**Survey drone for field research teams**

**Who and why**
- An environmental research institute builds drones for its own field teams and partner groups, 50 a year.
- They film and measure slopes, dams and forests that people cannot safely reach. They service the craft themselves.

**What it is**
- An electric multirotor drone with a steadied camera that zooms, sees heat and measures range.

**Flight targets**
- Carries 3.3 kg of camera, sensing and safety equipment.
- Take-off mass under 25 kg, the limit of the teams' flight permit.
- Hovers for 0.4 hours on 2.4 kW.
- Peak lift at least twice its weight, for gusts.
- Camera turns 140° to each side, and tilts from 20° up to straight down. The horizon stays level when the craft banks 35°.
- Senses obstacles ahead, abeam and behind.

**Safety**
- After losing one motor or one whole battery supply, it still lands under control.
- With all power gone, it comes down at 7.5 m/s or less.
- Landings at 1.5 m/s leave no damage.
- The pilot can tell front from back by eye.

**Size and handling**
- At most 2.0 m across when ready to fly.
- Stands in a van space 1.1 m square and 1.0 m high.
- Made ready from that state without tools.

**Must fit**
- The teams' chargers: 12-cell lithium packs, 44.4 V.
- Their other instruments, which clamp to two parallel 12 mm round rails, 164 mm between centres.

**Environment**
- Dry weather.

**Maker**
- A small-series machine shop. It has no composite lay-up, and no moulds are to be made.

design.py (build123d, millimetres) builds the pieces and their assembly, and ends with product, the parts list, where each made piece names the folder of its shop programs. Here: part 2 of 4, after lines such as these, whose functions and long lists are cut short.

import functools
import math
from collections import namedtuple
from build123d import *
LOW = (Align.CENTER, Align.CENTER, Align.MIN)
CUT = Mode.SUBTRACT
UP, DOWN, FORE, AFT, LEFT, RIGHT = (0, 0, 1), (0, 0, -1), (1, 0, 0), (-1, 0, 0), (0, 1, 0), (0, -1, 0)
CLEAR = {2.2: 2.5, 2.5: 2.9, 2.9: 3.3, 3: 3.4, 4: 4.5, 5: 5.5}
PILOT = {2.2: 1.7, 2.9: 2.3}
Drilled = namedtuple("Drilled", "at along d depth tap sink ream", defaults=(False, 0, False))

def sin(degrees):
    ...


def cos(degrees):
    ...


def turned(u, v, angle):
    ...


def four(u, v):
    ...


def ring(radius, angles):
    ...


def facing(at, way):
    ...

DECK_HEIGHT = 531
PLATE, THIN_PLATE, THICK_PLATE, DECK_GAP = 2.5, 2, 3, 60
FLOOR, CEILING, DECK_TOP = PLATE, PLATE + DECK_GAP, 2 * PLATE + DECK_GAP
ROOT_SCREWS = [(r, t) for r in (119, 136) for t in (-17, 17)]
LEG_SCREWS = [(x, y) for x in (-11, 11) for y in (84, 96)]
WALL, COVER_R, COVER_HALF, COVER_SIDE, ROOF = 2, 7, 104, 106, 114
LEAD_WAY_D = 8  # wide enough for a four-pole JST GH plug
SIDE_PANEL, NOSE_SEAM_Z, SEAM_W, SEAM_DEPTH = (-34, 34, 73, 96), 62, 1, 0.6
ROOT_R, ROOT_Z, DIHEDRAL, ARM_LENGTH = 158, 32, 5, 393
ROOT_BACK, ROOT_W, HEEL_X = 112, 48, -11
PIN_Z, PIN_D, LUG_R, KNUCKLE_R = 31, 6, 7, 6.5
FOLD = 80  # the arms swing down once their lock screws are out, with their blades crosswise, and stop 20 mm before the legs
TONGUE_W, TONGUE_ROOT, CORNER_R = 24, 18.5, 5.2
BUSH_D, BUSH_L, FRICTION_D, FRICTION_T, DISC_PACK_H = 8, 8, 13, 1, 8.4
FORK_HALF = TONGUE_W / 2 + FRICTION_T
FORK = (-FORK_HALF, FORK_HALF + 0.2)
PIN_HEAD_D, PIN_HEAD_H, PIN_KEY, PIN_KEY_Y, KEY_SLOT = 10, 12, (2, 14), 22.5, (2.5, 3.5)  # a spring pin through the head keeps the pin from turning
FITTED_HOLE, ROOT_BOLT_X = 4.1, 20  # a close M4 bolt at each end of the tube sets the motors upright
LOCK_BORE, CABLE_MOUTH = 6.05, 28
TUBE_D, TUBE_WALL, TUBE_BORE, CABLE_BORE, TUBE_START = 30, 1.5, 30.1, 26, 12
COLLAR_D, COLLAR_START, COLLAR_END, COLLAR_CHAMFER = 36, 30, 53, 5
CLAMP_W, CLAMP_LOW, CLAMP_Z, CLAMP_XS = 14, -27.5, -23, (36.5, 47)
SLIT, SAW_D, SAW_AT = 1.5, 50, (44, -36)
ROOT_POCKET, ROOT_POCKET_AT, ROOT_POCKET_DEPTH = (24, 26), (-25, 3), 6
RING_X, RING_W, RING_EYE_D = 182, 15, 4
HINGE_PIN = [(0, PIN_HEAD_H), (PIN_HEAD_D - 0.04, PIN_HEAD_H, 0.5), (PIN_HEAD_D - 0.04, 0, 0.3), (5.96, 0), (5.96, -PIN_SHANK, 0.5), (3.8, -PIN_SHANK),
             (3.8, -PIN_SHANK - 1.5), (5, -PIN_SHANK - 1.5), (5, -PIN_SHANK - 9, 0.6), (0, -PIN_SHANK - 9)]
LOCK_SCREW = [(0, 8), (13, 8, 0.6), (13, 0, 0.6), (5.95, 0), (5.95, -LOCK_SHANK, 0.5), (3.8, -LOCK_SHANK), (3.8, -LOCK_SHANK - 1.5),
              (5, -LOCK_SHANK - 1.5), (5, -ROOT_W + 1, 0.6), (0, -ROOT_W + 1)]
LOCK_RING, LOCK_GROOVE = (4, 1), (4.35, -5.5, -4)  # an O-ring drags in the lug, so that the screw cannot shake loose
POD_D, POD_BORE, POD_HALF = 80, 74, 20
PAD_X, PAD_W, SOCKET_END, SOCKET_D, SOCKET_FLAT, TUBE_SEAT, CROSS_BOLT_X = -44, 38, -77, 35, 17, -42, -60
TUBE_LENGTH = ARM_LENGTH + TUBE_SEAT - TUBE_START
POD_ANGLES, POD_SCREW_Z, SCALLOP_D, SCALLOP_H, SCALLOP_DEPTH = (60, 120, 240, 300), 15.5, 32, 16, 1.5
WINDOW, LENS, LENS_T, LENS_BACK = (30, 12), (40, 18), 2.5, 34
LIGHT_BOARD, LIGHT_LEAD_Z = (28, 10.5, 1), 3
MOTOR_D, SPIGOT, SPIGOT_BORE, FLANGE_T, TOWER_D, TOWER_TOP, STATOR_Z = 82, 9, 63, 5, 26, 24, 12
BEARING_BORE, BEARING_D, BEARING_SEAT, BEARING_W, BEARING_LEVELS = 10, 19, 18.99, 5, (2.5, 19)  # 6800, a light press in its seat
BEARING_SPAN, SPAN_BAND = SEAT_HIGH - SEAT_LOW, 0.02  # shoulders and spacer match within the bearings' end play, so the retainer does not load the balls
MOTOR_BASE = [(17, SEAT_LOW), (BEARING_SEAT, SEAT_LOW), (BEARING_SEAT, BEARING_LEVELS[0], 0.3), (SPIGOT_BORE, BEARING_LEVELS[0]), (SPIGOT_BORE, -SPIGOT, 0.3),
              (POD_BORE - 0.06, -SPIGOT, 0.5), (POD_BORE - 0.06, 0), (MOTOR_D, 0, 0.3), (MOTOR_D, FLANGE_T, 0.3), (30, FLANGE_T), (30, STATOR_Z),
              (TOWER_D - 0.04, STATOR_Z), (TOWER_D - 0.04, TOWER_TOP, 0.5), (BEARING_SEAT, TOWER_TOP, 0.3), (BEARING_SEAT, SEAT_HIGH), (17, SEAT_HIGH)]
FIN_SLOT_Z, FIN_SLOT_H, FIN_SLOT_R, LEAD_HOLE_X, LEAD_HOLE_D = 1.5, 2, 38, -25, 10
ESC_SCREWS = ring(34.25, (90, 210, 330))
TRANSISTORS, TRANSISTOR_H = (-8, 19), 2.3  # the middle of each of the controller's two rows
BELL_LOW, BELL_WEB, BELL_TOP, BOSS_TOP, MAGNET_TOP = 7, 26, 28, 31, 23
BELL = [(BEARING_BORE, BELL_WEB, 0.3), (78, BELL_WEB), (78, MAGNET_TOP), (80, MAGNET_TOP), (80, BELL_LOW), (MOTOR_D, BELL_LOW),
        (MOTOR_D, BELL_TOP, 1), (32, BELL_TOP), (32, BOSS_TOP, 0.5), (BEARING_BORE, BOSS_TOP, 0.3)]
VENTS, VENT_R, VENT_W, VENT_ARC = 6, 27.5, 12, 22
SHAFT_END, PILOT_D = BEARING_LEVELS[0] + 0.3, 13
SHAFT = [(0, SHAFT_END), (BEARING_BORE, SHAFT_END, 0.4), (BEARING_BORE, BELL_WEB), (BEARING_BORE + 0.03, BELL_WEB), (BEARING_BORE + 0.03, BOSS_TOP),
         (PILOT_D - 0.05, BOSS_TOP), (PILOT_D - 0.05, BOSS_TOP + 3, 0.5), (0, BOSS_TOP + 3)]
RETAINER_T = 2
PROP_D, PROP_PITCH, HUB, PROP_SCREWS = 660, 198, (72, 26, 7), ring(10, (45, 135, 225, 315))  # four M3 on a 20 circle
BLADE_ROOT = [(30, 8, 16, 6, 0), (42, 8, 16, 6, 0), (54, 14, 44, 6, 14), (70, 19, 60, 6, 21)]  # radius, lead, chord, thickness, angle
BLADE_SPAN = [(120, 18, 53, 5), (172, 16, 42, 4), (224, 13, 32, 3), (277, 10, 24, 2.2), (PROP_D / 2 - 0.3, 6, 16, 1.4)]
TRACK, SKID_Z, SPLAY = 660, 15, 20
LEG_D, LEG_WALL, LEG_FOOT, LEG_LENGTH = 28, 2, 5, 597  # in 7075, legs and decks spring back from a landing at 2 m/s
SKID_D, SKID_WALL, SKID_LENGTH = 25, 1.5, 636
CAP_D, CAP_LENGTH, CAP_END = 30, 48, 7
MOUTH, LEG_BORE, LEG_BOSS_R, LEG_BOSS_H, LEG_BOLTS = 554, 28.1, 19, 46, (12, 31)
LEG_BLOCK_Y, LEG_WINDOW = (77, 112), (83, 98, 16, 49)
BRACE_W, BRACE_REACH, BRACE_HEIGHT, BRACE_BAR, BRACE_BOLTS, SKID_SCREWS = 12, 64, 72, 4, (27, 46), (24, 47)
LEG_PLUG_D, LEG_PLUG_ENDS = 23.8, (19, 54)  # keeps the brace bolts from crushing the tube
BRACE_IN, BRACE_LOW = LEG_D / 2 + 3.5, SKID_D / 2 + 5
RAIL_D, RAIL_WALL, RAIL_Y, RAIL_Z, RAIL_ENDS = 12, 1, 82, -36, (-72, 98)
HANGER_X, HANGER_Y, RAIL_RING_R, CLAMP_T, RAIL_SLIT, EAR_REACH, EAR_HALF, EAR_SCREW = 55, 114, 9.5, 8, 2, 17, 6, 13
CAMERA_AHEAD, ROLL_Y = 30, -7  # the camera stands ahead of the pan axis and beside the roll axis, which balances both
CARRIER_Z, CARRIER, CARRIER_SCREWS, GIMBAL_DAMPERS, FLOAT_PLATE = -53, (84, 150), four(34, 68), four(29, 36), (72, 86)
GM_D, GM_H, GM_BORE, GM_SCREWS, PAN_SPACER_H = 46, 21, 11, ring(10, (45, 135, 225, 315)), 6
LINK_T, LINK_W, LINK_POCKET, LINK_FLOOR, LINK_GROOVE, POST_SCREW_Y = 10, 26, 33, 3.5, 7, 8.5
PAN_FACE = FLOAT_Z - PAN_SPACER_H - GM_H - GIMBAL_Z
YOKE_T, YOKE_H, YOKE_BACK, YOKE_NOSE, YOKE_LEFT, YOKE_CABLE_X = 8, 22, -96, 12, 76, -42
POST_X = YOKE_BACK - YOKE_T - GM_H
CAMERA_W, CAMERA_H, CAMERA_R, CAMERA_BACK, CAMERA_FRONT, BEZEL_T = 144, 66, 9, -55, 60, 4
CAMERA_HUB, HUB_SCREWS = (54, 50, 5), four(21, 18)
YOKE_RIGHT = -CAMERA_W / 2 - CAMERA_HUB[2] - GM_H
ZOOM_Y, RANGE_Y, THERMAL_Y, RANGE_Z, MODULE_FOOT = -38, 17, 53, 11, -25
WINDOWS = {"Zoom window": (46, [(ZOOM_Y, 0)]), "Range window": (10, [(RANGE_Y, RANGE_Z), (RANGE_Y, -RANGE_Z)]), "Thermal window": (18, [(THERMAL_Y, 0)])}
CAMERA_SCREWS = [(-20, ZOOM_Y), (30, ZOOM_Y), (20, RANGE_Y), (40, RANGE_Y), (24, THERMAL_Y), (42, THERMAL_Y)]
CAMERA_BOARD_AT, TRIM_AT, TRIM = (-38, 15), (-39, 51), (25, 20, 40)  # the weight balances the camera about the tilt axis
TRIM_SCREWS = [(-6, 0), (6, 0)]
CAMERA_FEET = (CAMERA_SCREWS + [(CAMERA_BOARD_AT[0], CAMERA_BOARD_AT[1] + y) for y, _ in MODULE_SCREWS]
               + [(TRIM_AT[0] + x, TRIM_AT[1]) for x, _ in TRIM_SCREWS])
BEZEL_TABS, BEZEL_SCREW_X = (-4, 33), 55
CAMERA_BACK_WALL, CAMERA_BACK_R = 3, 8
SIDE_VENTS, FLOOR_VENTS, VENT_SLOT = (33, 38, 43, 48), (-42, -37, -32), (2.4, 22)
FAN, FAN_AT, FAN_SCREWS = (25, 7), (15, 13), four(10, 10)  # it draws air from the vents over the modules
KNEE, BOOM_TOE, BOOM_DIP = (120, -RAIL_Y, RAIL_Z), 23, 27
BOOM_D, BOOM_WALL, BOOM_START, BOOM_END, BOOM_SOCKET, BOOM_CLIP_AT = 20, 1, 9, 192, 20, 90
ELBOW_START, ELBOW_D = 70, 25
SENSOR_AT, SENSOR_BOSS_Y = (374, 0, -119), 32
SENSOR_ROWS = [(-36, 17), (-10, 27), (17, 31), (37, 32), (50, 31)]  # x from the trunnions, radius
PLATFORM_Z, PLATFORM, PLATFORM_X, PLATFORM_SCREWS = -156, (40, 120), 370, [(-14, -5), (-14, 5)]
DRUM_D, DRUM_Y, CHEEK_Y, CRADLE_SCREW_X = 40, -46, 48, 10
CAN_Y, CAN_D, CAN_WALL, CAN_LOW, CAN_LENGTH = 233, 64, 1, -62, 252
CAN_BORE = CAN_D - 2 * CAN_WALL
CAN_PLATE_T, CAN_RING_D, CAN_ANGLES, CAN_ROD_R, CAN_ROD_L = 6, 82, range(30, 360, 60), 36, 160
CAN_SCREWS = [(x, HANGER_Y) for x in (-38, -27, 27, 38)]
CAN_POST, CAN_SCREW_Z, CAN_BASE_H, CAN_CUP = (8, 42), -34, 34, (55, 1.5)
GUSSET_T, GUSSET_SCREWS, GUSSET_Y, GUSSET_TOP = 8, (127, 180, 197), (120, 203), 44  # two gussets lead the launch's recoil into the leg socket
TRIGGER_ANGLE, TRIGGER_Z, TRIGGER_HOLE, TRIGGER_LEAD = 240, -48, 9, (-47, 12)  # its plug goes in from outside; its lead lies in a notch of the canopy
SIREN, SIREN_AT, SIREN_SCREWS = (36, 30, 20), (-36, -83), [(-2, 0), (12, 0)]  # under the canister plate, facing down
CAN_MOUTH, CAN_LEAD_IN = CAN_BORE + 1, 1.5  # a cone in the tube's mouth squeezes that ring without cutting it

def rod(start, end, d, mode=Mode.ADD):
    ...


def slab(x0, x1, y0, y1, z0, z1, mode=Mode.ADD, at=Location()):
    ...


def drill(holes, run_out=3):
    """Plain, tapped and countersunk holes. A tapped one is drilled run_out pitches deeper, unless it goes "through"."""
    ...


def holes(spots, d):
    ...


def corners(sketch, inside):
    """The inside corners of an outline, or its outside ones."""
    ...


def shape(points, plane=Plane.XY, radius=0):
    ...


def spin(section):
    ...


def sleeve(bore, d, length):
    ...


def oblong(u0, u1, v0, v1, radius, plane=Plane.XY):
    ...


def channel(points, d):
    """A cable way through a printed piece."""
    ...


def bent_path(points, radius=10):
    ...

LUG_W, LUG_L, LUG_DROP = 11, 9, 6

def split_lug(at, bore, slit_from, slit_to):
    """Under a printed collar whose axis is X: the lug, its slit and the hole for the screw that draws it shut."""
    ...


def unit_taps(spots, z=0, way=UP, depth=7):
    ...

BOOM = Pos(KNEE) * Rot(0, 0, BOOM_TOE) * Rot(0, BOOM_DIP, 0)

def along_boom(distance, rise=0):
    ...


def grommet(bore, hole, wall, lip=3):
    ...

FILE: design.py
# ================================================================ arm roots
def in_arm(r, z):
    """A place given by its distance from the middle and its height over the deck, as X and Z of the arm."""
    return turned(r - ROOT_R, z - ROOT_Z, -DIHEDRAL)


def root_block_side():
    low, high = in_arm(ROOT_BACK, FLOOR), in_arm(ROOT_BACK, CEILING)
    seat = lambda back, x: (x, back[1] - (x - back[0]) * sin(DIHEDRAL) / cos(DIHEDRAL))
    heel = -PIN_Z - LUG_R
    with BuildSketch() as side:
        Polygon(low, seat(low, HEEL_X), (HEEL_X, heel), (0, heel), seat(high, 0), high, align=None)
        with Locations((0, PIN_Z), (0, -PIN_Z)):
            Circle(LUG_R)
        fillet(corners(side, inside=True), CORNER_R)
    return side.sketch


def root_pocket():
    with BuildSketch() as pocket:
        with Locations(ROOT_POCKET_AT):
            RectangleRounded(*ROOT_POCKET, 5, rotation=-DIHEDRAL)
    return pocket.sketch


def fork_gaps():
    """Seen along the arm."""
    return [oblong(*FORK, *sorted((end * (TONGUE_ROOT - 0.5), end * 44)), 3.2, Plane.YZ.offset(-LUG_R)) for end in (1, -1)]


def seat_taps(level, way):
    return [Drilled((in_arm(r, level)[0], t, in_arm(r, level)[1]), (way * sin(DIHEDRAL), 0, way * cos(DIHEDRAL)), 4, 9, True) for r, t in ROOT_SCREWS]


ROOT_TAPS = seat_taps(FLOOR, 1) + seat_taps(CEILING, -1)
ROOT_PIN_HOLES = [Drilled((0, ROOT_W / 2, -PIN_Z), RIGHT, PIN_D, ROOT_W, sink=PIN_D + 0.6, ream=True),
                  Drilled((0, ROOT_W / 2, PIN_Z), RIGHT, PIN_D, ROOT_W / 2, sink=PIN_D + 0.6, ream=True),
                  Drilled((0, -ROOT_W / 2, PIN_Z), LEFT, 5, ROOT_W / 2 - FORK_HALF, "through")]
PIN_HEAD_SEAT = Drilled((0, ROOT_W / 2, -PIN_Z), RIGHT, PIN_HEAD_D, ROOT_W / 2, sink=PIN_HEAD_D + 0.6, ream=True)
KEY_SLOT_END = PIN_KEY[1] / 2 + 0.5


def make_root_block():
    with BuildPart() as block:
        extrude(Plane.XZ * root_block_side(), ROOT_W / 2, both=True)
        for side in (1, -1):
            extrude(Plane.XZ.offset(side * ROOT_W / 2) * root_pocket(), ROOT_POCKET_DEPTH, both=True, mode=CUT)
        for gap in fork_gaps():
            extrude(gap, 2 * LUG_R + 1, dir=FORE, mode=CUT)
        drill([Drilled((0, 0, 0), AFT, CABLE_BORE, 55, sink=CABLE_MOUTH), *ROOT_PIN_HOLES, PIN_HEAD_SEAT, *ROOT_TAPS])
        with BuildSketch(Plane.XZ.offset(-ROOT_W / 2)), Locations((0, -PIN_Z)):
            SlotCenterToCenter(2 * KEY_SLOT_END, KEY_SLOT[0])
        extrude(amount=KEY_SLOT[1], mode=CUT)
    return block.part


def fitting_side():
    heel = [(x, z - PIN_Z) for x, z in (turned(-LUG_R, -reach, FOLD) for reach in (3, 12))]  # meets the block at the end of the fold
    crown = PIN_Z + KNUCKLE_R
    with BuildSketch() as side:
        Polygon((0, -PIN_Z), (0, -crown), *heel, (24, CLAMP_LOW), (COLLAR_END, CLAMP_LOW), (COLLAR_END, TONGUE_ROOT), (COLLAR_START, TONGUE_ROOT),
                (15, crown - 3), (6, crown), (0, crown), align=None)
        with Locations((0, PIN_Z), (0, -PIN_Z)):
            Circle(KNUCKLE_R)
        fillet([v for v in corners(side, inside=True) if abs(v.Y) < PIN_Z], CORNER_R)
    return side.sketch


def collar_outline():
    with BuildSketch() as collar:
        Circle(COLLAR_D / 2)
        Rectangle(CLAMP_W, -CLAMP_LOW, align=(Align.CENTER, Align.MAX))
        fillet(corners(collar, inside=True), 4.2)
    return collar.sketch


FITTING_PIN_HOLES = [Drilled((0, side * TONGUE_W / 2, z), (0, -side, 0), d, TONGUE_W / 2, sink=d + 0.6, ream=True) for side in (1, -1) for d, z in ((BUSH_D, -PIN_Z), (LOCK_BORE, PIN_Z))]
FITTING_CLAMP_HOLES = [hole for x in CLAMP_XS for hole in (Drilled((x, CLAMP_W / 2, CLAMP_Z), RIGHT, CLEAR[3], CLAMP_W / 2),
                                                           Drilled((x, -CLAMP_W / 2, CLAMP_Z), LEFT, 3, CLAMP_W / 2, "through"))]
ROOT_BOLT_HOLE = Drilled((ROOT_BOLT_X, ROOT_W / 2, 0), RIGHT, FITTED_HOLE, ROOT_W)


def make_arm_fitting():
    with BuildPart() as fitting:
        extrude(Plane.XZ * fitting_side(), ROOT_W / 2, both=True)
        for y, z in four(1, 1):
            slab(-10, COLLAR_END, y * TONGUE_W / 2, y * ROOT_W, z * TONGUE_ROOT, z * 45, CUT)
        slab(COLLAR_START, COLLAR_END, -ROOT_W, ROOT_W, -45, 45, CUT)
        extrude(Plane.YZ.offset(COLLAR_START) * collar_outline(), COLLAR_END - COLLAR_START)
        for side in (1, -1):
            edge = side * ROOT_W / 2
            extrude(shape([(COLLAR_START, edge), (COLLAR_START - COLLAR_CHAMFER, edge), (COLLAR_START, edge - side * COLLAR_CHAMFER)]), 30, both=True, mode=CUT)
        drill([Drilled((COLLAR_END, 0, 0), AFT, TUBE_BORE, COLLAR_END - TUBE_START, sink=TUBE_BORE + 1), Drilled((0, 0, 0), FORE, CABLE_BORE, TUBE_START, sink=CABLE_MOUTH)])
        rod((SAW_AT[0], -SLIT / 2, SAW_AT[1]), (SAW_AT[0], SLIT / 2, SAW_AT[1]), SAW_D, CUT)
        drill([*FITTING_PIN_HOLES, *FITTING_CLAMP_HOLES, ROOT_BOLT_HOLE])
    return fitting.part


BUSH = [(PIN_D, -BUSH_L), (BUSH_D, -BUSH_L, 0.3), (BUSH_D, 0), (PIN_D, 0)]
FRICTION_WASHER, DISC_PACK = sleeve(PIN_D + 0.1, FRICTION_D, FRICTION_T), sleeve(PIN_D + 0.2, 12.5, DISC_PACK_H)
PIN_KEY_HOLE = Drilled((PIN_HEAD_D / 2, 0, PIN_KEY_Y - FORK_HALF), AFT, PIN_KEY[0], PIN_HEAD_D)


def make_hinge_pin():
    with BuildPart() as pin:
        spin(HINGE_PIN)
        drill([PIN_KEY_HOLE])
    return pin.part


def make_lock_screw():
    root, low, high = LOCK_GROOVE
    with BuildPart() as screw:
        spin([*LOCK_SCREW[:4], (LOCK_SCREW[3][0], high), (root, high), (root, low), (LOCK_SCREW[3][0], low), *LOCK_SCREW[4:]])
    return screw.part


ARM_TUBE = (TUBE_D, TUBE_WALL, TUBE_LENGTH, [Drilled((TUBE_D / 2, 0, TUBE_LENGTH + CROSS_BOLT_X - TUBE_SEAT), AFT, FITTED_HOLE, TUBE_D),
                                             Drilled((0, TUBE_D / 2, ROOT_BOLT_X - TUBE_START), RIGHT, FITTED_HOLE, TUBE_D)])


ARM_RING, BOOM_CLIP = (TUBE_BORE, RING_W), (BOOM_D + 0.1, 18, 12)


def make_tube_ring(bore, width, post=0):
    """A printed clamp ring; the boom's has a short post for an accessory."""
    with BuildPart() as clip:
        rod((-width / 2, 0, 0), (width / 2, 0, 0), bore + 7)
        if post:
            rod((0, 0, 0), (0, 0, bore / 2 + post), 9)
        drill([Drilled((-width / 2, 0, 0), FORE, bore, width), Drilled((0, bore, 0), RIGHT, RING_EYE_D, 2 * bore)])
        split_lug(Location(), bore, -width, width)
    return clip.part


# ================================================================ pods and motors
def pod_plan():
    with BuildSketch() as plan:
        Circle(POD_D / 2)
        Rectangle(-SOCKET_END, PAD_W, align=(Align.MAX, Align.CENTER))
        fillet(corners(plan, inside=True), 7)
    return plan.sketch


def socket_outline():
    with BuildSketch() as socket:
        Circle(SOCKET_D / 2)
        Rectangle(SOCKET_D + 2, 2 * SOCKET_FLAT, mode=Mode.INTERSECT)
    return socket.sketch


def stadium(length, width, x):
    with BuildSketch(Plane.YZ.offset(x)) as slot:
        SlotOverall(length, width)
    return slot.sketch


SCALLOPS = ring(POD_D / 2 - SCALLOP_DEPTH + SCALLOP_D / 2, POD_ANGLES)
POD_DRILLING = [Drilled((*turned(POD_D / 2, 0, a), end * POD_SCREW_Z), (*turned(-1, 0, a), 0), CLEAR[3], 4, sink=7) for end in (1, -1) for a in POD_ANGLES]
POD_CROSS_HOLE = Drilled((CROSS_BOLT_X, 0, SOCKET_FLAT), DOWN, FITTED_HOLE, 2 * SOCKET_FLAT)


def make_pod_housing():
    with BuildPart() as pod:
        extrude(pod_plan(), POD_HALF, both=True)
        slab(SOCKET_END, PAD_X, -PAD_W, PAD_W, -POD_HALF, POD_HALF, CUT)
        extrude(Plane.YZ.offset(SOCKET_END) * socket_outline(), PAD_X - SOCKET_END)
        drill(Drilled((0, 0, end * POD_HALF), (0, 0, -end), POD_BORE, POD_HALF, sink=POD_BORE + 1) for end in (1, -1))
        with Locations(*SCALLOPS):
            Cylinder(SCALLOP_D / 2, SCALLOP_H, mode=CUT)
        extrude(stadium(*WINDOW, 0), POD_D, mode=CUT)
        drill([Drilled((SOCKET_END, 0, 0), FORE, TUBE_BORE, TUBE_SEAT - SOCKET_END, sink=TUBE_BORE + 1), Drilled((SOCKET_END, 0, 0), FORE, CABLE_BORE, -SOCKET_END)])
        drill([POD_CROSS_HOLE, *POD_DRILLING])
    return pod.part


def make_lens():
    with BuildPart() as lens:
        Cylinder(POD_D / 2 + LENS_T, LENS[1])
        Cylinder(POD_D / 2, LENS[1], mode=CUT)
        extrude(stadium(*LENS, 0), POD_D, mode=Mode.INTERSECT)
        with BuildPart(mode=Mode.ADD):
            extrude(stadium(WINDOW[0] - 0.4, WINDOW[1] - 0.4, LENS_BACK), POD_D / 2)
            Cylinder(POD_D / 2 + 1, LENS[1], mode=Mode.INTERSECT)
        extrude(stadium(WINDOW[0] - 4, WINDOW[1] - 3.5, LENS_BACK), 4, mode=CUT)
    return lens.part


def make_light_board():
    with BuildPart() as board:
        with BuildSketch():
            SlotOverall(*LIGHT_BOARD[:2])
        extrude(amount=LIGHT_BOARD[2])
    return board.part


BASE_RADIAL_TAPS = [Drilled((*turned(POD_BORE / 2, 0, a), POD_SCREW_Z - POD_HALF), (*turned(-1, 0, a), 0), 3, 6, "through") for a in POD_ANGLES]
BASE_ESC_TAPS = [Drilled((*p, -SPIGOT), UP, 2.5, 6, True) for p in ESC_SCREWS]
BASE_LEAD_HOLE = Drilled((LEAD_HOLE_X, 0, 0), UP, LEAD_HOLE_D, FLANGE_T)


def make_motor_base():
    with BuildPart() as base:
        spin(MOTOR_BASE)
        with Locations((0, 0, FIN_SLOT_Z)), PolarLocations(FIN_SLOT_R + 5, 4):
            Box(10, MOTOR_D, FIN_SLOT_H, align=LOW, mode=CUT)
        drill([BASE_LEAD_HOLE, *BASE_RADIAL_TAPS, *BASE_ESC_TAPS])
    return base.part


PHASE_LEADS, PHASE_D = (-3, 0, 3), 2.5


def make_lead_seal():
    with BuildPart() as seal:
        spin(grommet(0, LEAD_HOLE_D, FLANGE_T - BEARING_LEVELS[0], 2))
        drill(Drilled((0, y, -1), UP, PHASE_D, FLANGE_T) for y in PHASE_LEADS)
    return seal.part


def bell_vents():
    with BuildSketch() as vents:
        for k in range(VENTS):
            SlotArc(Edge.make_circle(VENT_R, start_angle=k * 360 / VENTS, end_angle=k * 360 / VENTS + VENT_ARC), VENT_W)
    return vents.sketch


BELL_TAPS = [Drilled((*p, BOSS_TOP), DOWN, 3, BOSS_TOP - BELL_WEB, "through") for p in PROP_SCREWS]


def make_bell():
    with BuildPart() as bell:
        spin(BELL)
        extrude(Plane.XY.offset(BELL_WEB) * bell_vents(), BELL_TOP - BELL_WEB, dir=UP, mode=CUT)
        drill(BELL_TAPS)
    return bell.part


SHAFT_TAP = Drilled((0, 0, SHAFT_END), UP, 4, 9.5, True)
BEARING_SPACER = sleeve(BEARING_BORE + 0.1, 12.6, BEARING_SPAN)
BELL_SPACER = sleeve(BEARING_BORE + 0.1, 12.6, BELL_WEB - TOWER_TOP)
RETAINER = sleeve(CLEAR[4], 12.6, RETAINER_T)


def make_shaft():
    with BuildPart() as shaft:
        spin(SHAFT)
        drill([SHAFT_TAP])
    return shaft.part


def make_stator(teeth=24):  # 72 x 10
    with BuildPart() as stator:
        with BuildSketch(Plane.XY.offset(STATOR_Z)):
            Circle(24.5)
            with PolarLocations(30, teeth):
                Rectangle(11.9, 3)
            Circle(TOWER_D / 2, mode=CUT)
        extrude(amount=10)
        with Locations((0, 0, STATOR_Z + 5)), PolarLocations(29.5, teeth):
            Box(9, 5.6, 15)
        drill([Drilled((0, 0, STATOR_Z), UP, TOWER_D, 1, sink=TOWER_D + 0.8)])
        spin([(44, 8), (56, 8), (56, 10), (44, 10)])  # the ring that joins the coils
    return stator.part


def make_magnet_ring(poles=28):
    with BuildPart() as magnets:
        with BuildSketch(Plane.XY.offset(MAGNET_TOP)):
            Circle(39.98)
            Circle(38.4, mode=CUT)
            with PolarLocations(37.6, poles):
                Rectangle(2.2, 6.6)
        extrude(amount=-12)
        chamfer(magnets.edges().filter_by(GeomType.CIRCLE).group_by(SortBy.RADIUS)[-1], 0.3)
    return magnets.part


ESC_T, TERMINAL_X = 1.6, (-24, -14)


def make_esc():
    with BuildPart() as esc:
        with BuildSketch():
            Circle(POD_BORE / 2 - 0.5)
            holes(ESC_SCREWS, 2.7)
        extrude(amount=-ESC_T)
        with Locations((TRANSISTORS[0], 0, 0)), GridLocations(9, 2 * TRANSISTORS[1], 3, 2):
            Box(6, 8, TRANSISTOR_H, align=LOW)  # transistors
        with Locations((19, 0, 0)), GridLocations(1, 11, 1, 3):
            Cylinder(4.5, 10, align=LOW)  # capacitors
        Box(10, 10, 1.4, align=LOW)
        slab(*TERMINAL_X, -12, 12, -ESC_T - 8, -ESC_T)
    return esc.part


def make_block(length, width, height):
    with BuildPart() as block:
        Box(length, width, height, align=LOW)
    return block.part


def blade_section(radius, lead, chord, thickness, angle, spin_way):
    nose_to_tail = [(0.04, 0.3), (0.3, 0.62), (0.65, 0.45)], [(0.65, -0.1), (0.3, -0.38), (0.04, -0.24)]
    place = lambda u, v: (radius, spin_way * turned(lead - u * chord, v * thickness, angle)[0], turned(lead - u * chord, v * thickness, angle)[1])
    tail_up, tail_down = place(1, 0.06), place(1, -0.06)
    skin = Edge.make_spline([tail_up, *(place(*p) for p in nose_to_tail[0][::-1]), place(0, 0), *(place(*p) for p in nose_to_tail[1][::-1]), tail_down])
    return Face(Wire([skin, Edge.make_line(tail_down, tail_up)]))


def make_propeller(spin_way):
    """26 x 7.8 inches; z = 0 in the middle of the hub."""
    root = [blade_section(*row, spin_way) for row in BLADE_ROOT]
    span = [blade_section(*row, math.degrees(math.atan(PROP_PITCH / (2 * math.pi * row[0]))), spin_way) for row in BLADE_SPAN]
    with BuildPart() as blade:
        loft(root + span, ruled=True)
    with BuildPart() as prop:
        with BuildSketch():
            SlotOverall(*HUB[:2])
            holes(PROP_SCREWS, 3.2)
            Circle(PILOT_D / 2, mode=CUT)
        extrude(amount=HUB[2] / 2, both=True)
        with PolarLocations(0, 2):
            add(blade.part)
    return prop.part


def make_prop_plate():
    with BuildPart() as plate:
        with BuildSketch():
            SlotOverall(HUB[0] - 2, HUB[1] - 2)
            holes(PROP_SCREWS, CLEAR[3])
            holes([(-23, 0), (23, 0)], 9)
        extrude(amount=THICK_PLATE)
    return plate.part


# ================================================================ landing gear
def in_socket(y, z):
    """A place given across and over the deck, as Y and Z of the leg from the socket's mouth."""
    u, v = turned(y - TRACK / 2, z + DECK_HEIGHT - SKID_Z, -SPLAY)
    return u, v - MOUTH


def leg_socket_side():
    inner, outer = LEG_BLOCK_Y
    with BuildSketch() as side:
        Polygon(in_socket(inner, FLOOR), in_socket(outer, FLOOR), (-LEG_BOSS_R - 2, 0), (LEG_BOSS_R, 0), (LEG_BOSS_R, LEG_BOSS_H), (-6, LEG_BOSS_H),
                in_socket(COVER_SIDE, CEILING), in_socket(inner, CEILING), align=None)
        fillet(corners(side, inside=True), 4.2)
    return side.sketch


def leg_socket_window():
    y0, y1, z0, z1 = LEG_WINDOW
    return shape([in_socket(*p) for p in ((y0, z0), (y1, z0), (y1, z1), (y0, z1))], radius=5)


def leg_boss_plan():
    """Seen along the leg."""
    with BuildSketch() as plan:
        Circle(LEG_BOSS_R)
        Rectangle(2 * LEG_BOSS_R, 80, align=(Align.CENTER, Align.MAX))
    return plan.sketch


LEG_SOCKET_TAPS = [Drilled((x, *in_socket(y, level)), (0, way * sin(SPLAY), way * cos(SPLAY)), 4, 9, True) for level, way in ((FLOOR, 1), (CEILING, -1)) for x, y in LEG_SCREWS]
LEG_SOCKET_BOLTS = [Drilled((LEG_BOSS_R, 0, z), AFT, FITTED_HOLE, 2 * LEG_BOSS_R) for z in LEG_BOLTS]


def make_leg_socket():
    with BuildPart() as socket:
        extrude(Plane.YZ * leg_socket_side(), LEG_BOSS_R, both=True)
        extrude(Plane.YZ * leg_socket_window(), LEG_BOSS_R, both=True, mode=CUT)
        extrude(leg_boss_plan(), 80, both=True, mode=Mode.INTERSECT)
        drill([Drilled((0, 0, 0), UP, LEG_BORE, LEG_LENGTH - MOUTH, sink=LEG_BORE + 1), *LEG_SOCKET_BOLTS, *LEG_SOCKET_TAPS])
    return socket.part


LEG_DRILLING = ([Drilled((LEG_D / 2, 0, z), AFT, CLEAR[3], LEG_D) for z in BRACE_BOLTS]
                + [Drilled((LEG_D / 2, 0, MOUTH + z), AFT, CLEAR[4], LEG_D) for z in LEG_BOLTS])


def make_leg():
    """Its foot is coped to the skid."""
    with BuildPart() as leg:
        with BuildSketch(Plane.XY.offset(LEG_FOOT)):
            Circle(LEG_D / 2)
            Circle(LEG_D / 2 - LEG_WALL, mode=CUT)
        extrude(amount=LEG_LENGTH - LEG_FOOT)
        rod((-LEG_D, 0, 0), (LEG_D, 0, 0), SKID_D, CUT)
        drill(LEG_DRILLING)
    return leg.part


def make_leg_plug():
    low, high = LEG_PLUG_ENDS
    with BuildPart() as plug:
        spin([(8, low), (LEG_PLUG_D, low, 0.8), (LEG_PLUG_D, high, 0.8), (8, high)])
        drill(Drilled((LEG_D / 2, 0, z), AFT, 4, LEG_D) for z in BRACE_BOLTS)
    return plug.part


SKID_SPOTS = [end * x for end in (1, -1) for x in SKID_SCREWS]
SKID = (SKID_D, SKID_WALL, SKID_LENGTH, [Drilled((side * SKID_D / 2, 0, SKID_LENGTH / 2 + x), (-side, 0, 0), d, 4)
                                         for x in SKID_SPOTS for side, d in ((1, CLEAR[3]), (-1, 6.5))])


def brace_corners():
    inner, low = math.sqrt(LEG_D ** 2 - BRACE_W ** 2) / 2, math.sqrt(SKID_D ** 2 - BRACE_W ** 2) / 2
    return [(inner, low), (BRACE_REACH, low), (BRACE_REACH, low + 4), (inner + 4, BRACE_HEIGHT), (inner, BRACE_HEIGHT)]


def brace_window():
    (x0, z0), (x1, z1) = brace_corners()[2:4]
    run = (x0 - x1) / (z1 - z0)
    x0 -= BRACE_BAR * math.hypot(1, run)
    return shape([(BRACE_IN, BRACE_LOW), (x0 - (BRACE_LOW - z0) * run, BRACE_LOW), (BRACE_IN, z0 + (x0 - BRACE_IN) / run)], radius=2.2)


BRACE_TAPS = [Drilled((x, 0, SKID_D / 2 - 1), UP, 3, BRACE_LOW - SKID_D / 2 + 1, "through") for x in SKID_SCREWS]
BRACE_HOLES = [Drilled((LEG_D / 2 - 1, 0, z), FORE, CLEAR[3], BRACE_IN - LEG_D / 2 + 1) for z in BRACE_BOLTS]
BRACE_ACCESS_D = 7


def make_skid_brace():
    with BuildPart() as brace:
        extrude(shape(brace_corners(), Plane.XZ), BRACE_W / 2, both=True)
        extrude(Plane.XZ * brace_window(), BRACE_W / 2, both=True, mode=CUT)
        rod((0, 0, 0), (0, 0, BRACE_HEIGHT), LEG_D, CUT)
        rod((0, 0, 0), (BRACE_REACH, 0, 0), SKID_D, CUT)
        drill(BRACE_TAPS + BRACE_HOLES + [Drilled((BRACE_IN + 3, 0, z), FORE, BRACE_ACCESS_D, BRACE_REACH) for z in BRACE_BOLTS])
    return brace.part


def make_skid_cap():
    with BuildPart() as cap:
        with Locations((0, 0, CAP_END - CAP_LENGTH)):
            Cylinder(CAP_D / 2, CAP_LENGTH, align=LOW)
        fillet(cap.edges().group_by(Axis.Z)[-1], 5)
        drill([Drilled((0, 0, 0), DOWN, SKID_D - 0.6, CAP_LENGTH)])
    return cap.part


# ================================================================ rails and gimbal
def hanger_outline():
    """X outward from the rail, Y up."""
    reach, rise = HANGER_Y - RAIL_Y, -RAIL_Z
    with BuildSketch() as outline:
        Circle(RAIL_RING_R)
        Rectangle(2 * EAR_HALF, EAR_REACH, align=(Align.CENTER, Align.MAX))
        Polygon((0, -2), (reach + 5, rise - 13), (reach + 5, rise), (reach - 5, rise), (reach - 5, rise - 10), (0, 7), align=None)
        fillet(corners(outline, inside=True), 2.2)
    return outline.sketch


def rail_clamp_outline():
    """X outward from the rail, Y up."""
    foot, screw = CARRIER_Z + THIN_PLATE - RAIL_Z, CARRIER_SCREWS[0][1] - RAIL_Y
    with BuildSketch() as outline:
        Circle(RAIL_RING_R)
        Rectangle(EAR_REACH, 2 * EAR_HALF, align=(Align.MIN, Align.CENTER))
        Polygon((screw - 5, foot), (screw + 7, foot), (3, -7), (-6, 0), (screw - 1, foot + 10), (screw - 5, foot + 10), align=None)
        fillet(corners(outline, inside=True), 2.2)
    return outline.sketch


HANGER_DRILLING = [Drilled((HANGER_Y - RAIL_Y, -RAIL_Z, CLAMP_T / 2), RIGHT, 4, 7, True), Drilled((EAR_HALF, -EAR_SCREW, CLAMP_T / 2), AFT, CLEAR[3], EAR_HALF),
                   Drilled((-EAR_HALF, -EAR_SCREW, CLAMP_T / 2), FORE, 3, EAR_HALF, "through")]
RAIL_CLAMP_DRILLING = [Drilled((CARRIER_SCREWS[0][1] - RAIL_Y, CARRIER_Z + THIN_PLATE - RAIL_Z, CLAMP_T / 2), LEFT, 3, 7, True),
                       Drilled((EAR_SCREW, -EAR_HALF, CLAMP_T / 2), LEFT, CLEAR[3], EAR_HALF), Drilled((EAR_SCREW, EAR_HALF, CLAMP_T / 2), RIGHT, 3, EAR_HALF, "through")]
RAIL_BORE, HANGER_SLIT, RAIL_CLAMP_SLIT = RAIL_D + 0.05, -90, 0


def make_rail_holder(outline, slit_angle, drilling):
    with BuildPart() as holder:
        extrude(outline, CLAMP_T, dir=UP)
        drill([*(Drilled((0, 0, z), way, RAIL_BORE, CLAMP_T / 2, sink=RAIL_BORE + 0.6) for z, way in ((0, UP), (CLAMP_T, DOWN))), *drilling])
        slab(0, EAR_REACH, -RAIL_SLIT / 2, RAIL_SLIT / 2, 0, CLAMP_T, CUT, Rot(0, 0, slit_angle))
    return holder.part


def make_hanger():
    return make_rail_holder(hanger_outline(), HANGER_SLIT, HANGER_DRILLING)


def make_rail_clamp():
    return make_rail_holder(rail_clamp_outline(), RAIL_CLAMP_SLIT, RAIL_CLAMP_DRILLING)


def make_carrier_plate():
    with BuildPart() as plate:
        with BuildSketch():
            RectangleRounded(*CARRIER, 6)
            Circle(GM_D / 2 + 6, mode=CUT)
            with Locations((0, 55), (0, -55)):
                RectangleRounded(46, 24, 3, mode=CUT)
            holes(CARRIER_SCREWS + GIMBAL_DAMPERS, CLEAR[3])
        extrude(amount=THIN_PLATE)
    return plate.part


def make_floating_plate():
    with BuildPart() as plate:
        with BuildSketch():
            RectangleRounded(*FLOAT_PLATE, 7)
            holes(GIMBAL_DAMPERS + GM_SCREWS, CLEAR[3])
            Circle(GM_BORE / 2, mode=CUT)
        extrude(amount=THIN_PLATE)
    return plate.part


PAN_SPACER = [(GM_BORE + 1, 0), (GM_D - 10, 0, 0.5), (GM_D - 10, PAN_SPACER_H - 2), (GM_D - 2, PAN_SPACER_H - 2, 0.5), (GM_D - 2, PAN_SPACER_H, 0.5), (GM_BORE + 1, PAN_SPACER_H)]
PAN_SPACER_HOLES = [Drilled((*p, PAN_SPACER_H), DOWN, CLEAR[3], PAN_SPACER_H) for p in GM_SCREWS]


def make_pan_spacer():
    with BuildPart() as spacer:
        spin(PAN_SPACER)
        drill(PAN_SPACER_HOLES)
    return spacer.part


GM_STATOR_TAPS, GM_ROTOR_TAPS = unit_taps(GM_SCREWS, depth=5.5), unit_taps(GM_SCREWS, GM_H, DOWN, 5.5)

def make_gimbal_stator():
    with BuildPart() as stator:
        spin([(GM_BORE, 0), (GM_D, 0, 0.5), (GM_D, 7), (39, 7), (39, 14.9), (GM_BORE, 14.9)])
        drill(GM_STATOR_TAPS, 0)
    return stator.part


def make_gimbal_rotor():
    with BuildPart() as rotor:
        spin([(GM_BORE, 15), (39.1, 15), (39.1, 7.4), (GM_D, 7.4), (GM_D, GM_H, 0.8), (GM_BORE, GM_H)])
        drill(GM_ROTOR_TAPS, 0)
    return rotor.part


PAN_ARM_LENGTH, POST_LENGTH = LINK_T - POST_X - CAMERA_AHEAD, PAN_FACE - LINK_T


def link_outline(length):
    with BuildSketch() as outline:
        Circle(GM_D / 2)
        Rectangle(length, LINK_W, align=(Align.MAX, Align.CENTER))
        fillet(corners(outline, inside=True), 12)
    return outline.sketch


LINK_MOTOR_HOLES = [Drilled((*p, LINK_T), DOWN, d, LINK_T) for d, spots in ((CLEAR[3], GM_SCREWS), (GM_BORE, [(0, 0)])) for p in spots]
PAN_ARM_HOLES = [Drilled((LINK_T / 2 - PAN_ARM_LENGTH, side * POST_SCREW_Y, LINK_T), DOWN, CLEAR[3], LINK_T) for side in (1, -1)]
POST_TAPS = [Drilled((-POST_LENGTH, side * POST_SCREW_Y, LINK_T / 2), FORE, 3, 7.5, True) for side in (1, -1)]


def make_link(length, drilling):
    """The motor sits on z = 0; the cable lies in a pocket and a groove on the other side."""
    with BuildPart() as link:
        extrude(link_outline(length), LINK_T)
        drill([Drilled((0, 0, LINK_T), DOWN, LINK_POCKET, LINK_T - LINK_FLOOR), *LINK_MOTOR_HOLES, *drilling])
        slab(-length, 0, -LINK_GROOVE / 2, LINK_GROOVE / 2, LINK_FLOOR, LINK_T, CUT)
    return link.part


def make_pan_arm():
    return make_link(PAN_ARM_LENGTH, PAN_ARM_HOLES)


def make_roll_post():
    return make_link(POST_LENGTH, POST_TAPS)


def cable_bush(length):
    bore, flange = GM_BORE - 1.6, GM_BORE + 2
    return [(bore, -length), (GM_BORE + 0.2, -length, 0.4), (GM_BORE + 0.2, 0), (flange, 0), (flange, 0.8), (bore, 0.8, 0.5)]


LINK_CAP = [(0, -1.5), (LINK_POCKET + 0.08, -1.5, 0.3), (LINK_POCKET + 0.08, 0), (GM_D, 0), (GM_D, 2, 0.8), (0, 2)]


def yoke_plan():
    back, slant = YOKE_BACK - YOKE_T, YOKE_T * math.tan(math.radians(22.5))
    inside = [(YOKE_NOSE, YOKE_RIGHT), (YOKE_BACK + 36, YOKE_RIGHT), (YOKE_BACK, YOKE_RIGHT + 36), (YOKE_BACK, YOKE_LEFT - 28), (YOKE_BACK + 28, YOKE_LEFT), (YOKE_NOSE, YOKE_LEFT)]
    outside = [(YOKE_NOSE, YOKE_LEFT + YOKE_T), (YOKE_BACK + 28 - slant, YOKE_LEFT + YOKE_T), (back, YOKE_LEFT - 28 + slant), (back, YOKE_RIGHT + 36 - slant),
               (YOKE_BACK + 36 - slant, YOKE_RIGHT - YOKE_T), (YOKE_NOSE, YOKE_RIGHT - YOKE_T)]
    with BuildSketch() as plan:
        add(shape(inside + outside))
        fillet([v for v in plan.vertices() if v.X < 0], 8)
        fillet([v for v in plan.vertices() if v.X > 0], 2)
    return plan.sketch


YOKE_DRILLING = ([Drilled((YOKE_BACK - YOKE_T, ROLL_Y + u, v), FORE, d, YOKE_T) for d, spots in ((CLEAR[3], GM_SCREWS), (GM_BORE, [(0, 0)])) for u, v in spots]
                 + [Drilled((u, YOKE_RIGHT - YOKE_T, v), LEFT, d, YOKE_T) for d, spots in ((CLEAR[3], GM_SCREWS), (GM_BORE, [(0, 0), (YOKE_CABLE_X, 0)])) for u, v in spots])
IDLER_SEAT = Drilled((0, YOKE_LEFT + YOKE_T, 0), RIGHT, 11.03, 6.5, sink=11.6)  # a 685 bearing is bonded in
IDLER_HOLE = Drilled(IDLER_SEAT.at, RIGHT, 9, YOKE_T)


def make_yoke():
    with BuildPart() as yoke:
        extrude(yoke_plan(), YOKE_H / 2, both=True)
        drill([*YOKE_DRILLING, IDLER_SEAT, IDLER_HOLE])
    return yoke.part


# ================================================================ camera (X along its sight, from the tilt axis)
def camera_section(x, wall=0):
    return oblong(wall - CAMERA_W / 2, CAMERA_W / 2 - wall, wall - CAMERA_H / 2, CAMERA_H / 2 - wall, CAMERA_R - wall, Plane.YZ.offset(x))


IDLER_Y = YOKE_LEFT + YOKE_T - 20
IDLER_PIN = [(0, 0), (5, 0, 0.5), (5, 20, 0.5), (0, 20)]


def make_camera_shell():
    side, top = CAMERA_W / 2, CAMERA_H / 2
    with BuildPart() as shell:
        extrude(camera_section(CAMERA_BACK), CAMERA_FRONT - CAMERA_BACK, dir=FORE)
        fillet(shell.edges().group_by(Axis.X)[0], CAMERA_BACK_R)
        with BuildPart(mode=CUT) as room:
            extrude(camera_section(CAMERA_BACK + CAMERA_BACK_WALL, WALL), CAMERA_FRONT - CAMERA_BACK, dir=FORE)
            fillet(room.edges().group_by(Axis.X)[0], CAMERA_BACK_R - CAMERA_BACK_WALL)
        with BuildSketch(Plane.XZ.offset(side)), Locations(*[(x, 0) for x in SIDE_VENTS]):
            SlotOverall(*VENT_SLOT[::-1], rotation=90)
        extrude(amount=-WALL, mode=CUT)
        with BuildSketch(Plane.XY.offset(-top)), Locations(*[(x, y) for x in FLOOR_VENTS for y in (ZOOM_Y - 12, CAMERA_BOARD_AT[1])]):
            SlotOverall(VENT_SLOT[1] - 2, VENT_SLOT[0], rotation=90)
        extrude(amount=WALL, mode=CUT)
        with BuildSketch(Plane.YZ.offset(CAMERA_BACK)), Locations(FAN_AT):
            with GridLocations(1, 3.6, 1, 4):
                SlotOverall(*VENT_SLOT[::-1])
            with Locations(*FAN_SCREWS):
                Circle(CLEAR[2.5] / 2)
        extrude(amount=CAMERA_BACK_WALL, mode=CUT)
        for x, z in HUB_SCREWS:
            rod((x, 1 - side, z), (x, 8.5 - side, z), 7)
        for x, y in CAMERA_FEET:
            rod((x, y, 1 - top), (x, y, MODULE_FOOT), 8)
        rod((0, IDLER_Y - 2, 0), (0, YOKE_LEFT - 0.5, 0), 14)
        drill(Drilled((x, -side, z), LEFT, PILOT[2.9], 8.5) for x, z in HUB_SCREWS)
        drill(Drilled((x, y, -top), UP, CLEAR[3], top + MODULE_FOOT) for x, y in CAMERA_FEET)
        drill(Drilled((BEZEL_SCREW_X, y, end * top), (0, 0, -end), CLEAR[2.2], WALL) for y in BEZEL_TABS for end in (1, -1))
        drill([Drilled((0, IDLER_Y, 0), LEFT, 5.4, 20), Drilled((0, -side, 0), LEFT, GM_BORE, WALL)])
    return shell.part


BEZEL_FACE, GLASS_T = CAMERA_FRONT + BEZEL_T, 1.5


def make_camera_bezel():
    inner = CAMERA_H / 2 - WALL - 0.2
    with BuildPart() as bezel:
        extrude(camera_section(CAMERA_FRONT), BEZEL_T - 1, dir=FORE)
        chamfer(bezel.edges().group_by(Axis.X)[-1], 1.2)
        with BuildSketch(Plane.YZ.offset(CAMERA_FRONT)) as facet:
            with Locations((ZOOM_Y, 0)):
                Circle(27)
            with Locations((THERMAL_Y, 0)):
                Circle(14)
            Polygon((ZOOM_Y + 4, -26.7), (THERMAL_Y + 2, -13.8), (THERMAL_Y + 2, 13.8), (ZOOM_Y + 4, 26.7), align=None)
        extrude(amount=BEZEL_T)
        for y in BEZEL_TABS:
            for end in (1, -1):
                slab(BEZEL_SCREW_X - 4, CAMERA_FRONT, y - 4, y + 4, end * (inner - 5), end * inner)
                drill([Drilled((BEZEL_SCREW_X, y, end * inner), (0, 0, -end), PILOT[2.2], 5)])
        with BuildSketch(Plane.YZ.offset(BEZEL_FACE)), Locations((RANGE_Y, 0)):
            SlotCenterToCenter(2 * RANGE_Z, 13, rotation=90)
        extrude(amount=-0.5, mode=CUT)
        with BuildSketch(Plane.YZ.offset(BEZEL_FACE)):
            for d, spots in (WINDOWS["Zoom window"], WINDOWS["Thermal window"]):
                with Locations(*spots):
                    Circle(d / 2 + 2.5)
        extrude(amount=-SEAM_DEPTH, mode=CUT)
        for d, spots in WINDOWS.values():
            drill(Drilled((BEZEL_FACE, y, z), AFT, size, depth) for y, z in spots for size, depth in ((d + 0.4, GLASS_T + 0.7), (d - 3, BEZEL_T)))
    return bezel.part


def make_camera_hub():
    """z = 0 on the motor; the screw heads lie in pockets against the shell."""
    length, height, thick = CAMERA_HUB
    with BuildPart() as hub:
        with BuildSketch():
            RectangleRounded(length, height, 7)
            holes(HUB_SCREWS, CLEAR[2.9])
            holes(GM_SCREWS, CLEAR[3])
            Circle(GM_BORE / 2, mode=CUT)
        extrude(amount=thick)
        drill(Drilled((*p, thick), DOWN, 6.4, 2) for p in GM_SCREWS)
    return hub.part


def camera_taps(y):
    return unit_taps([p for p in CAMERA_SCREWS if p[1] == y], MODULE_FOOT, depth=5)


def make_camera_module(y, back, half, top, barrels):
    with BuildPart() as module:
        slab(back, 48, y - half, y + half, MODULE_FOOT, top)
        for z, d in barrels:
            rod((48, y, z), (CAMERA_FRONT - 0.5, y, z), d)
        drill(camera_taps(y), 0)
    return module.part


ZOOM = (ZOOM_Y, -38, 25, 25, [(0, 46)])
RANGEFINDER = (RANGE_Y, 10, 9, 20, [(RANGE_Z, 12), (-RANGE_Z, 12)])
THERMAL = (THERMAL_Y, 16, 12, 13, [(0, 19)])


FAN_TAPS = [Drilled((*p, 0), UP, 2.5, FAN[1], "through") for p in FAN_SCREWS]


def make_fan(blades=7):
    size, thick = FAN
    with BuildPart() as fan:
        with BuildSketch():
            RectangleRounded(size, size, 2)
            Circle(size / 2 - 1, mode=CUT)
            Circle(size / 4)
            with PolarLocations(size / 3, blades):
                Rectangle(size / 3.2, 1.2, rotation=15)
        extrude(amount=thick)
        drill(FAN_TAPS)
    return fan.part


TRIM_TAPS = unit_taps(TRIM_SCREWS, depth=6)


def make_trim_weight():
    with BuildPart() as weight:
        Box(*TRIM, align=LOW)
        drill(TRIM_TAPS)
    return weight.part


def disc(d, thick):
    return [(0, 0), (d, 0), (d, thick), (0, thick)]


# ================================================================ boom and its sensor
RAIL_LUG = Pos(ELBOW_START + LUG_L / 2 + 2, -RAIL_Y, RAIL_Z)
BOOM_LUG = BOOM * Pos(BOOM_START + BOOM_SOCKET - LUG_L / 2, 0, 0)


def make_boom_elbow(side):
    """The right one, or its mirror image."""
    bend = [(KNEE[0] - 14, *KNEE[1:]), KNEE, along_boom(BOOM_START + BOOM_SOCKET)]
    with BuildPart() as elbow:
        with Locations(facing((ELBOW_START, *KNEE[1:]), FORE)):
            Cone(9, ELBOW_D / 2, bend[0][0] - ELBOW_START, align=LOW)
        with BuildSketch(Plane(bend[0], z_dir=FORE)):
            Circle(ELBOW_D / 2)
        sweep(path=bent_path(bend, 26))
        drill([Drilled((ELBOW_START, *KNEE[1:]), FORE, RAIL_D + 0.1, RAIL_ENDS[1] - ELBOW_START)])
        rod(along_boom(BOOM_START), along_boom(BOOM_START + BOOM_SOCKET + 1), BOOM_D + 0.1, CUT)
        rod(along_boom(-36), along_boom(BOOM_START + 1), LEAD_WAY_D, CUT)
        split_lug(RAIL_LUG, RAIL_D + 0.1, -8, 16)
        split_lug(BOOM_LUG, BOOM_D + 0.1, -12, 6)
        if side > 0:
            mirror(about=Plane.XZ, mode=Mode.REPLACE)
    return elbow.part


def flipped(point):
    return Vector(point).X, -Vector(point).Y, Vector(point).Z


STAY_EYE = along_boom(BOOM_END - 8, 17)
JOINT_WAY = [along_boom(BOOM_END - 6), along_boom(BOOM_END + 10), (312, 0, SENSOR_AT[2]), (SENSOR_AT[0] + SENSOR_ROWS[0][0], 0, SENSOR_AT[2])]


def make_boom_joint():
    with BuildPart() as joint:
        for mirrored in (tuple, flipped):
            rod(mirrored(along_boom(BOOM_END - BOOM_SOCKET)), mirrored(along_boom(BOOM_END + 14)), ELBOW_D + 1)
            x, y, z = mirrored(STAY_EYE)
            slab(x - 5, x + 5, y - 2, y + 2, z - 9, z + 4.5)
            drill([Drilled((x, y - 2, z), LEFT, 3.4, 4)])
        loft([oblong(-half, half, low, high, 6, Plane.YZ.offset(x)) for x, half, low, high in ((282, 21, -137, -118), (312, 14, -156, -132), (338, 12, -164, -146))], ruled=True)
        extrude(oblong(322, PLATFORM_X - 8, -10, 10, 4, Plane.XY.offset(PLATFORM_Z)), 10, dir=DOWN)
        for mirrored in (tuple, flipped):
            rod(mirrored(along_boom(BOOM_END - BOOM_SOCKET - 10)), mirrored(along_boom(BOOM_END)), BOOM_D + 0.2, CUT)
        drill(Drilled((PLATFORM_X + x, y, PLATFORM_Z), DOWN, PILOT[2.9], 9) for x, y in PLATFORM_SCREWS)
        channel(JOINT_WAY, LEAD_WAY_D)
    return joint.part


CRADLE_SCREWS = [(SENSOR_AT[0] - PLATFORM_X + end * CRADLE_SCREW_X, y) for y in (DRUM_Y, CHEEK_Y) for end in (1, -1)]
CRADLE_Z = PLATFORM_Z + PLATE
TRUNNION_H = SENSOR_AT[2] - CRADLE_Z


def make_platform():
    with BuildPart() as platform:
        with BuildSketch():
            RectangleRounded(*PLATFORM, 8)
            holes(PLATFORM_SCREWS + CRADLE_SCREWS, CLEAR[3])
            with Locations((9, 0)):
                SlotOverall(60, 10, rotation=90, mode=CUT)
        extrude(amount=PLATE)
    return platform.part


def make_sensor_drum():
    with BuildPart() as drum:
        with Locations((0, DRUM_Y)):
            Cylinder(DRUM_D / 2, TRUNNION_H - 5, align=LOW)
        fillet(drum.edges().group_by(Axis.Z)[-1], 3)
        rod((0, -SENSOR_BOSS_Y, TRUNNION_H), (0, -SENSOR_BOSS_Y - 6, TRUNNION_H), 20)
        slab(-DRUM_D, DRUM_D, -SENSOR_BOSS_Y, 0, 0, 2 * TRUNNION_H, CUT)
        drill([Drilled((0, -SENSOR_BOSS_Y, TRUNNION_H), RIGHT, CLEAR[4], 6), Drilled((0, -SENSOR_BOSS_Y - 6, TRUNNION_H), RIGHT, 8.5, DRUM_D),
               Drilled((0, DRUM_Y - 2, 0), UP, 13, TRUNNION_H - 12)])
        drill(Drilled((end * CRADLE_SCREW_X, DRUM_Y, 0), UP, PILOT[2.9], 9) for end in (1, -1))
    return drum.part


def make_sensor_cheek():
    with BuildPart() as cheek:
        loft([oblong(-16, 16, SENSOR_BOSS_Y + 6, CHEEK_Y + 7, 2), oblong(-14, 14, SENSOR_BOSS_Y + 4, CHEEK_Y + 6, 2, Plane.XY.offset(20)),
              oblong(-9, 9, SENSOR_BOSS_Y + 1, SENSOR_BOSS_Y + 10, 2, Plane.XY.offset(TRUNNION_H + 8))], ruled=True)
        rod((0, SENSOR_BOSS_Y, TRUNNION_H), (0, SENSOR_BOSS_Y + 6, TRUNNION_H), 14)
        drill([Drilled((0, SENSOR_BOSS_Y, TRUNNION_H), LEFT, CLEAR[4], 6), Drilled((0, SENSOR_BOSS_Y + 6, TRUNNION_H), LEFT, 8.5, 20)])
        drill(Drilled((end * CRADLE_SCREW_X, CHEEK_Y, 0), UP, PILOT[2.9], 9) for end in (1, -1))
    return cheek.part


SENSOR_BACK, SENSOR_MOUTH, SENSOR_LENS_Z, SENSOR_SCREW_Y = SENSOR_ROWS[0][0], SENSOR_ROWS[-1][0], -7, 9


def sensor_profile(wall=0):
    rows = [(SENSOR_BACK + wall, SENSOR_ROWS[0][1] - wall / 2), *[(x, radius - wall) for x, radius in SENSOR_ROWS[1:]]]
    with BuildSketch() as profile:
        with BuildLine():
            Spline(*rows)
            Polyline(rows[-1], (SENSOR_MOUTH, 0), (rows[0][0], 0), rows[0])
        make_face()
    return profile.sketch


def make_sensor_shell():
    with BuildPart() as shell:
        revolve(sensor_profile(), Axis.X)
        revolve(sensor_profile(WALL), Axis.X, mode=CUT)
        for side in (1, -1):
            rod((0, side * 22, 0), (0, side * SENSOR_BOSS_Y, 0), 14)
            drill([Drilled((0, side * SENSOR_BOSS_Y, 0), (0, -side, 0), 5, 8), Drilled((SENSOR_BACK, side * SENSOR_SCREW_Y, 0), FORE, CLEAR[3], WALL)])
            drill([Drilled((28, side * 33, -2), (0, -side, 0), 14, 2.4)])
        drill([Drilled((SENSOR_BACK, 0, 0), FORE, LEAD_WAY_D, WALL)])
    return shell.part


def make_sensor_cap():
    rim = SENSOR_ROWS[-1][1]
    with BuildPart() as cap:
        with BuildSketch():
            with BuildLine():
                Spline((0, rim), (7, rim - 4), (12, rim - 14), (13, 0), tangents=((1, -0.25), (0, -1)))
                Polyline((13, 0), (10.5, 0), (9.5, rim - 15), (4, rim - 5), (-4, rim - 4), (-4, rim - WALL - 0.1), (0, rim - WALL - 0.1), (0, rim))
            make_face()
        revolve(axis=Axis.X)
        drill([Drilled((0, 0, SENSOR_LENS_Z), FORE, 19, 15)])
    return cap.part


SENSOR_TAPS = [Drilled((SENSOR_BACK + WALL, side * SENSOR_SCREW_Y, 0), FORE, 3, 7, True) for side in (1, -1)]


def make_boom_sensor():
    with BuildPart() as sensor:
        rod((SENSOR_BACK + WALL, 0, 0), (10, 0, 0), 28)
        rod((10, 0, 0), (SENSOR_MOUTH - 2, 0, 0), 42)
        rod((SENSOR_MOUTH - 2, 0, SENSOR_LENS_Z), (SENSOR_MOUTH + 9, 0, SENSOR_LENS_Z), 18)
        drill(SENSOR_TAPS, 0)
    return sensor.part


# ================================================================ parachute canister
CAN_RODS = ring(CAN_ROD_R, CAN_ANGLES)
GUSSET_HOLES = [(side * (LEG_BOSS_R + GUSSET_T / 2), y - CAN_Y) for side in (1, -1) for y in GUSSET_SCREWS]
SIREN_HOLES = [(SIREN_AT[0], SIREN_AT[1] + x) for x, _ in SIREN_SCREWS]
CAN_PLATE_DRILLING = [Drilled((x, y - CAN_Y, 0), UP, 4, CAN_PLATE_T, "through") for x, y in CAN_SCREWS] + [Drilled((*p, 0), UP, 3.2, CAN_PLATE_T) for p in CAN_RODS + GUSSET_HOLES + SIREN_HOLES]
TRIGGER_PORT = Drilled((*turned(CAN_D / 2, 0, TRIGGER_ANGLE), TRIGGER_Z - CAN_LOW), (*turned(-1, 0, TRIGGER_ANGLE), 0), TRIGGER_HOLE, 6)
CAN_TUBE = [(CAN_BORE, 0), (CAN_D, 0), (CAN_D, CAN_LENGTH), (CAN_MOUTH, CAN_LENGTH), (CAN_BORE, CAN_LENGTH - CAN_LEAD_IN)]
CAN_TUBE_DRILLING = [Drilled((*turned(CAN_D / 2, 0, a), CAN_SCREW_Z - CAN_LOW), (*turned(-1, 0, a), 0), CLEAR[3], 3) for a in CAN_ANGLES] + [TRIGGER_PORT]
CAN_BASE_TAPS = [Drilled((*turned(CAN_BORE / 2, 0, a), CAN_SCREW_Z - CAN_LOW), (*turned(-1, 0, a), 0), 3, 5, "through") for a in CAN_ANGLES]
CAN_POST_DRILLING = [Drilled((0, 0, CAN_POST[1]), DOWN, 3, 8, True), Drilled((CAN_POST[0] / 2, 0, CAN_SCREW_Z - FLOOR + CAN_POST[1]), AFT, CLEAR[3], CAN_POST[0])]


def make_canister_plate():
    """It forks round the leg."""
    foot = HANGER_Y - CAN_Y - 6
    with BuildPart() as plate:
        with BuildSketch() as outline:
            Circle(CAN_RING_D / 2 + 2)
            Rectangle(CAN_RING_D + 4, -foot, align=(Align.CENTER, Align.MAX))
            with Locations((0, foot)):
                RectangleRounded(2 * LEG_BOSS_R + 0.6, 126, 18, mode=CUT)
            fillet(outline.vertices().group_by(Axis.Y)[0], 2)
            Circle(CAN_D / 2 + 0.2, mode=CUT)
        extrude(amount=CAN_PLATE_T)
        drill(CAN_PLATE_DRILLING)
    return plate.part


GUSSET_FOOT = FLOOR + CAN_PLATE_T
GUSSET_BOLTS = [Drilled((TRACK / 2 - (MOUTH + z) * sin(SPLAY), SKID_Z - DECK_HEIGHT + (MOUTH + z) * cos(SPLAY), 0), UP, FITTED_HOLE, GUSSET_T) for z in LEG_BOLTS]
GUSSET_TAPS = [Drilled((y, GUSSET_FOOT, GUSSET_T / 2), LEFT, 3, 7, True) for y in GUSSET_SCREWS]


def make_gusset():
    # X is the craft's y and Y its z
    inner, outer = GUSSET_Y
    with BuildPart() as gusset:
        extrude(shape([(inner + 2, GUSSET_FOOT), (outer, GUSSET_FOOT), (outer, GUSSET_FOOT + 11), (inner + 14, GUSSET_TOP), (inner, GUSSET_TOP)], radius=2), GUSSET_T)
        extrude(shape([(inner + 25, GUSSET_FOOT + 6), (outer - 29, GUSSET_FOOT + 6), (outer - 29, GUSSET_FOOT + 14), (inner + 19, GUSSET_TOP - 9)], radius=3), GUSSET_T, mode=CUT)
        drill(GUSSET_BOLTS + GUSSET_TAPS)
    return gusset.part


def make_trigger():
    # It stands in the base's cup, under the packed canopy
    cup, floor = CAN_CUP
    step = CAN_SCREW_Z - CAN_LOW - 4
    with BuildPart() as trigger:
        spin([(0, floor), (cup - 0.4, floor, 1), (cup - 0.4, step), (cup - 5, step), (cup - 5, CAN_BASE_H), (0, CAN_BASE_H)])
        drill([TRIGGER_PORT._replace(d=TRIGGER_HOLE - 1, depth=12)])
    return trigger.part


TRIGGER_PLUG = [(0, -12), (TRIGGER_HOLE - 1, -12, 0.5), (TRIGGER_HOLE - 1, 1), (11, 1), (11, 10), (6, 16), (0, 16)]
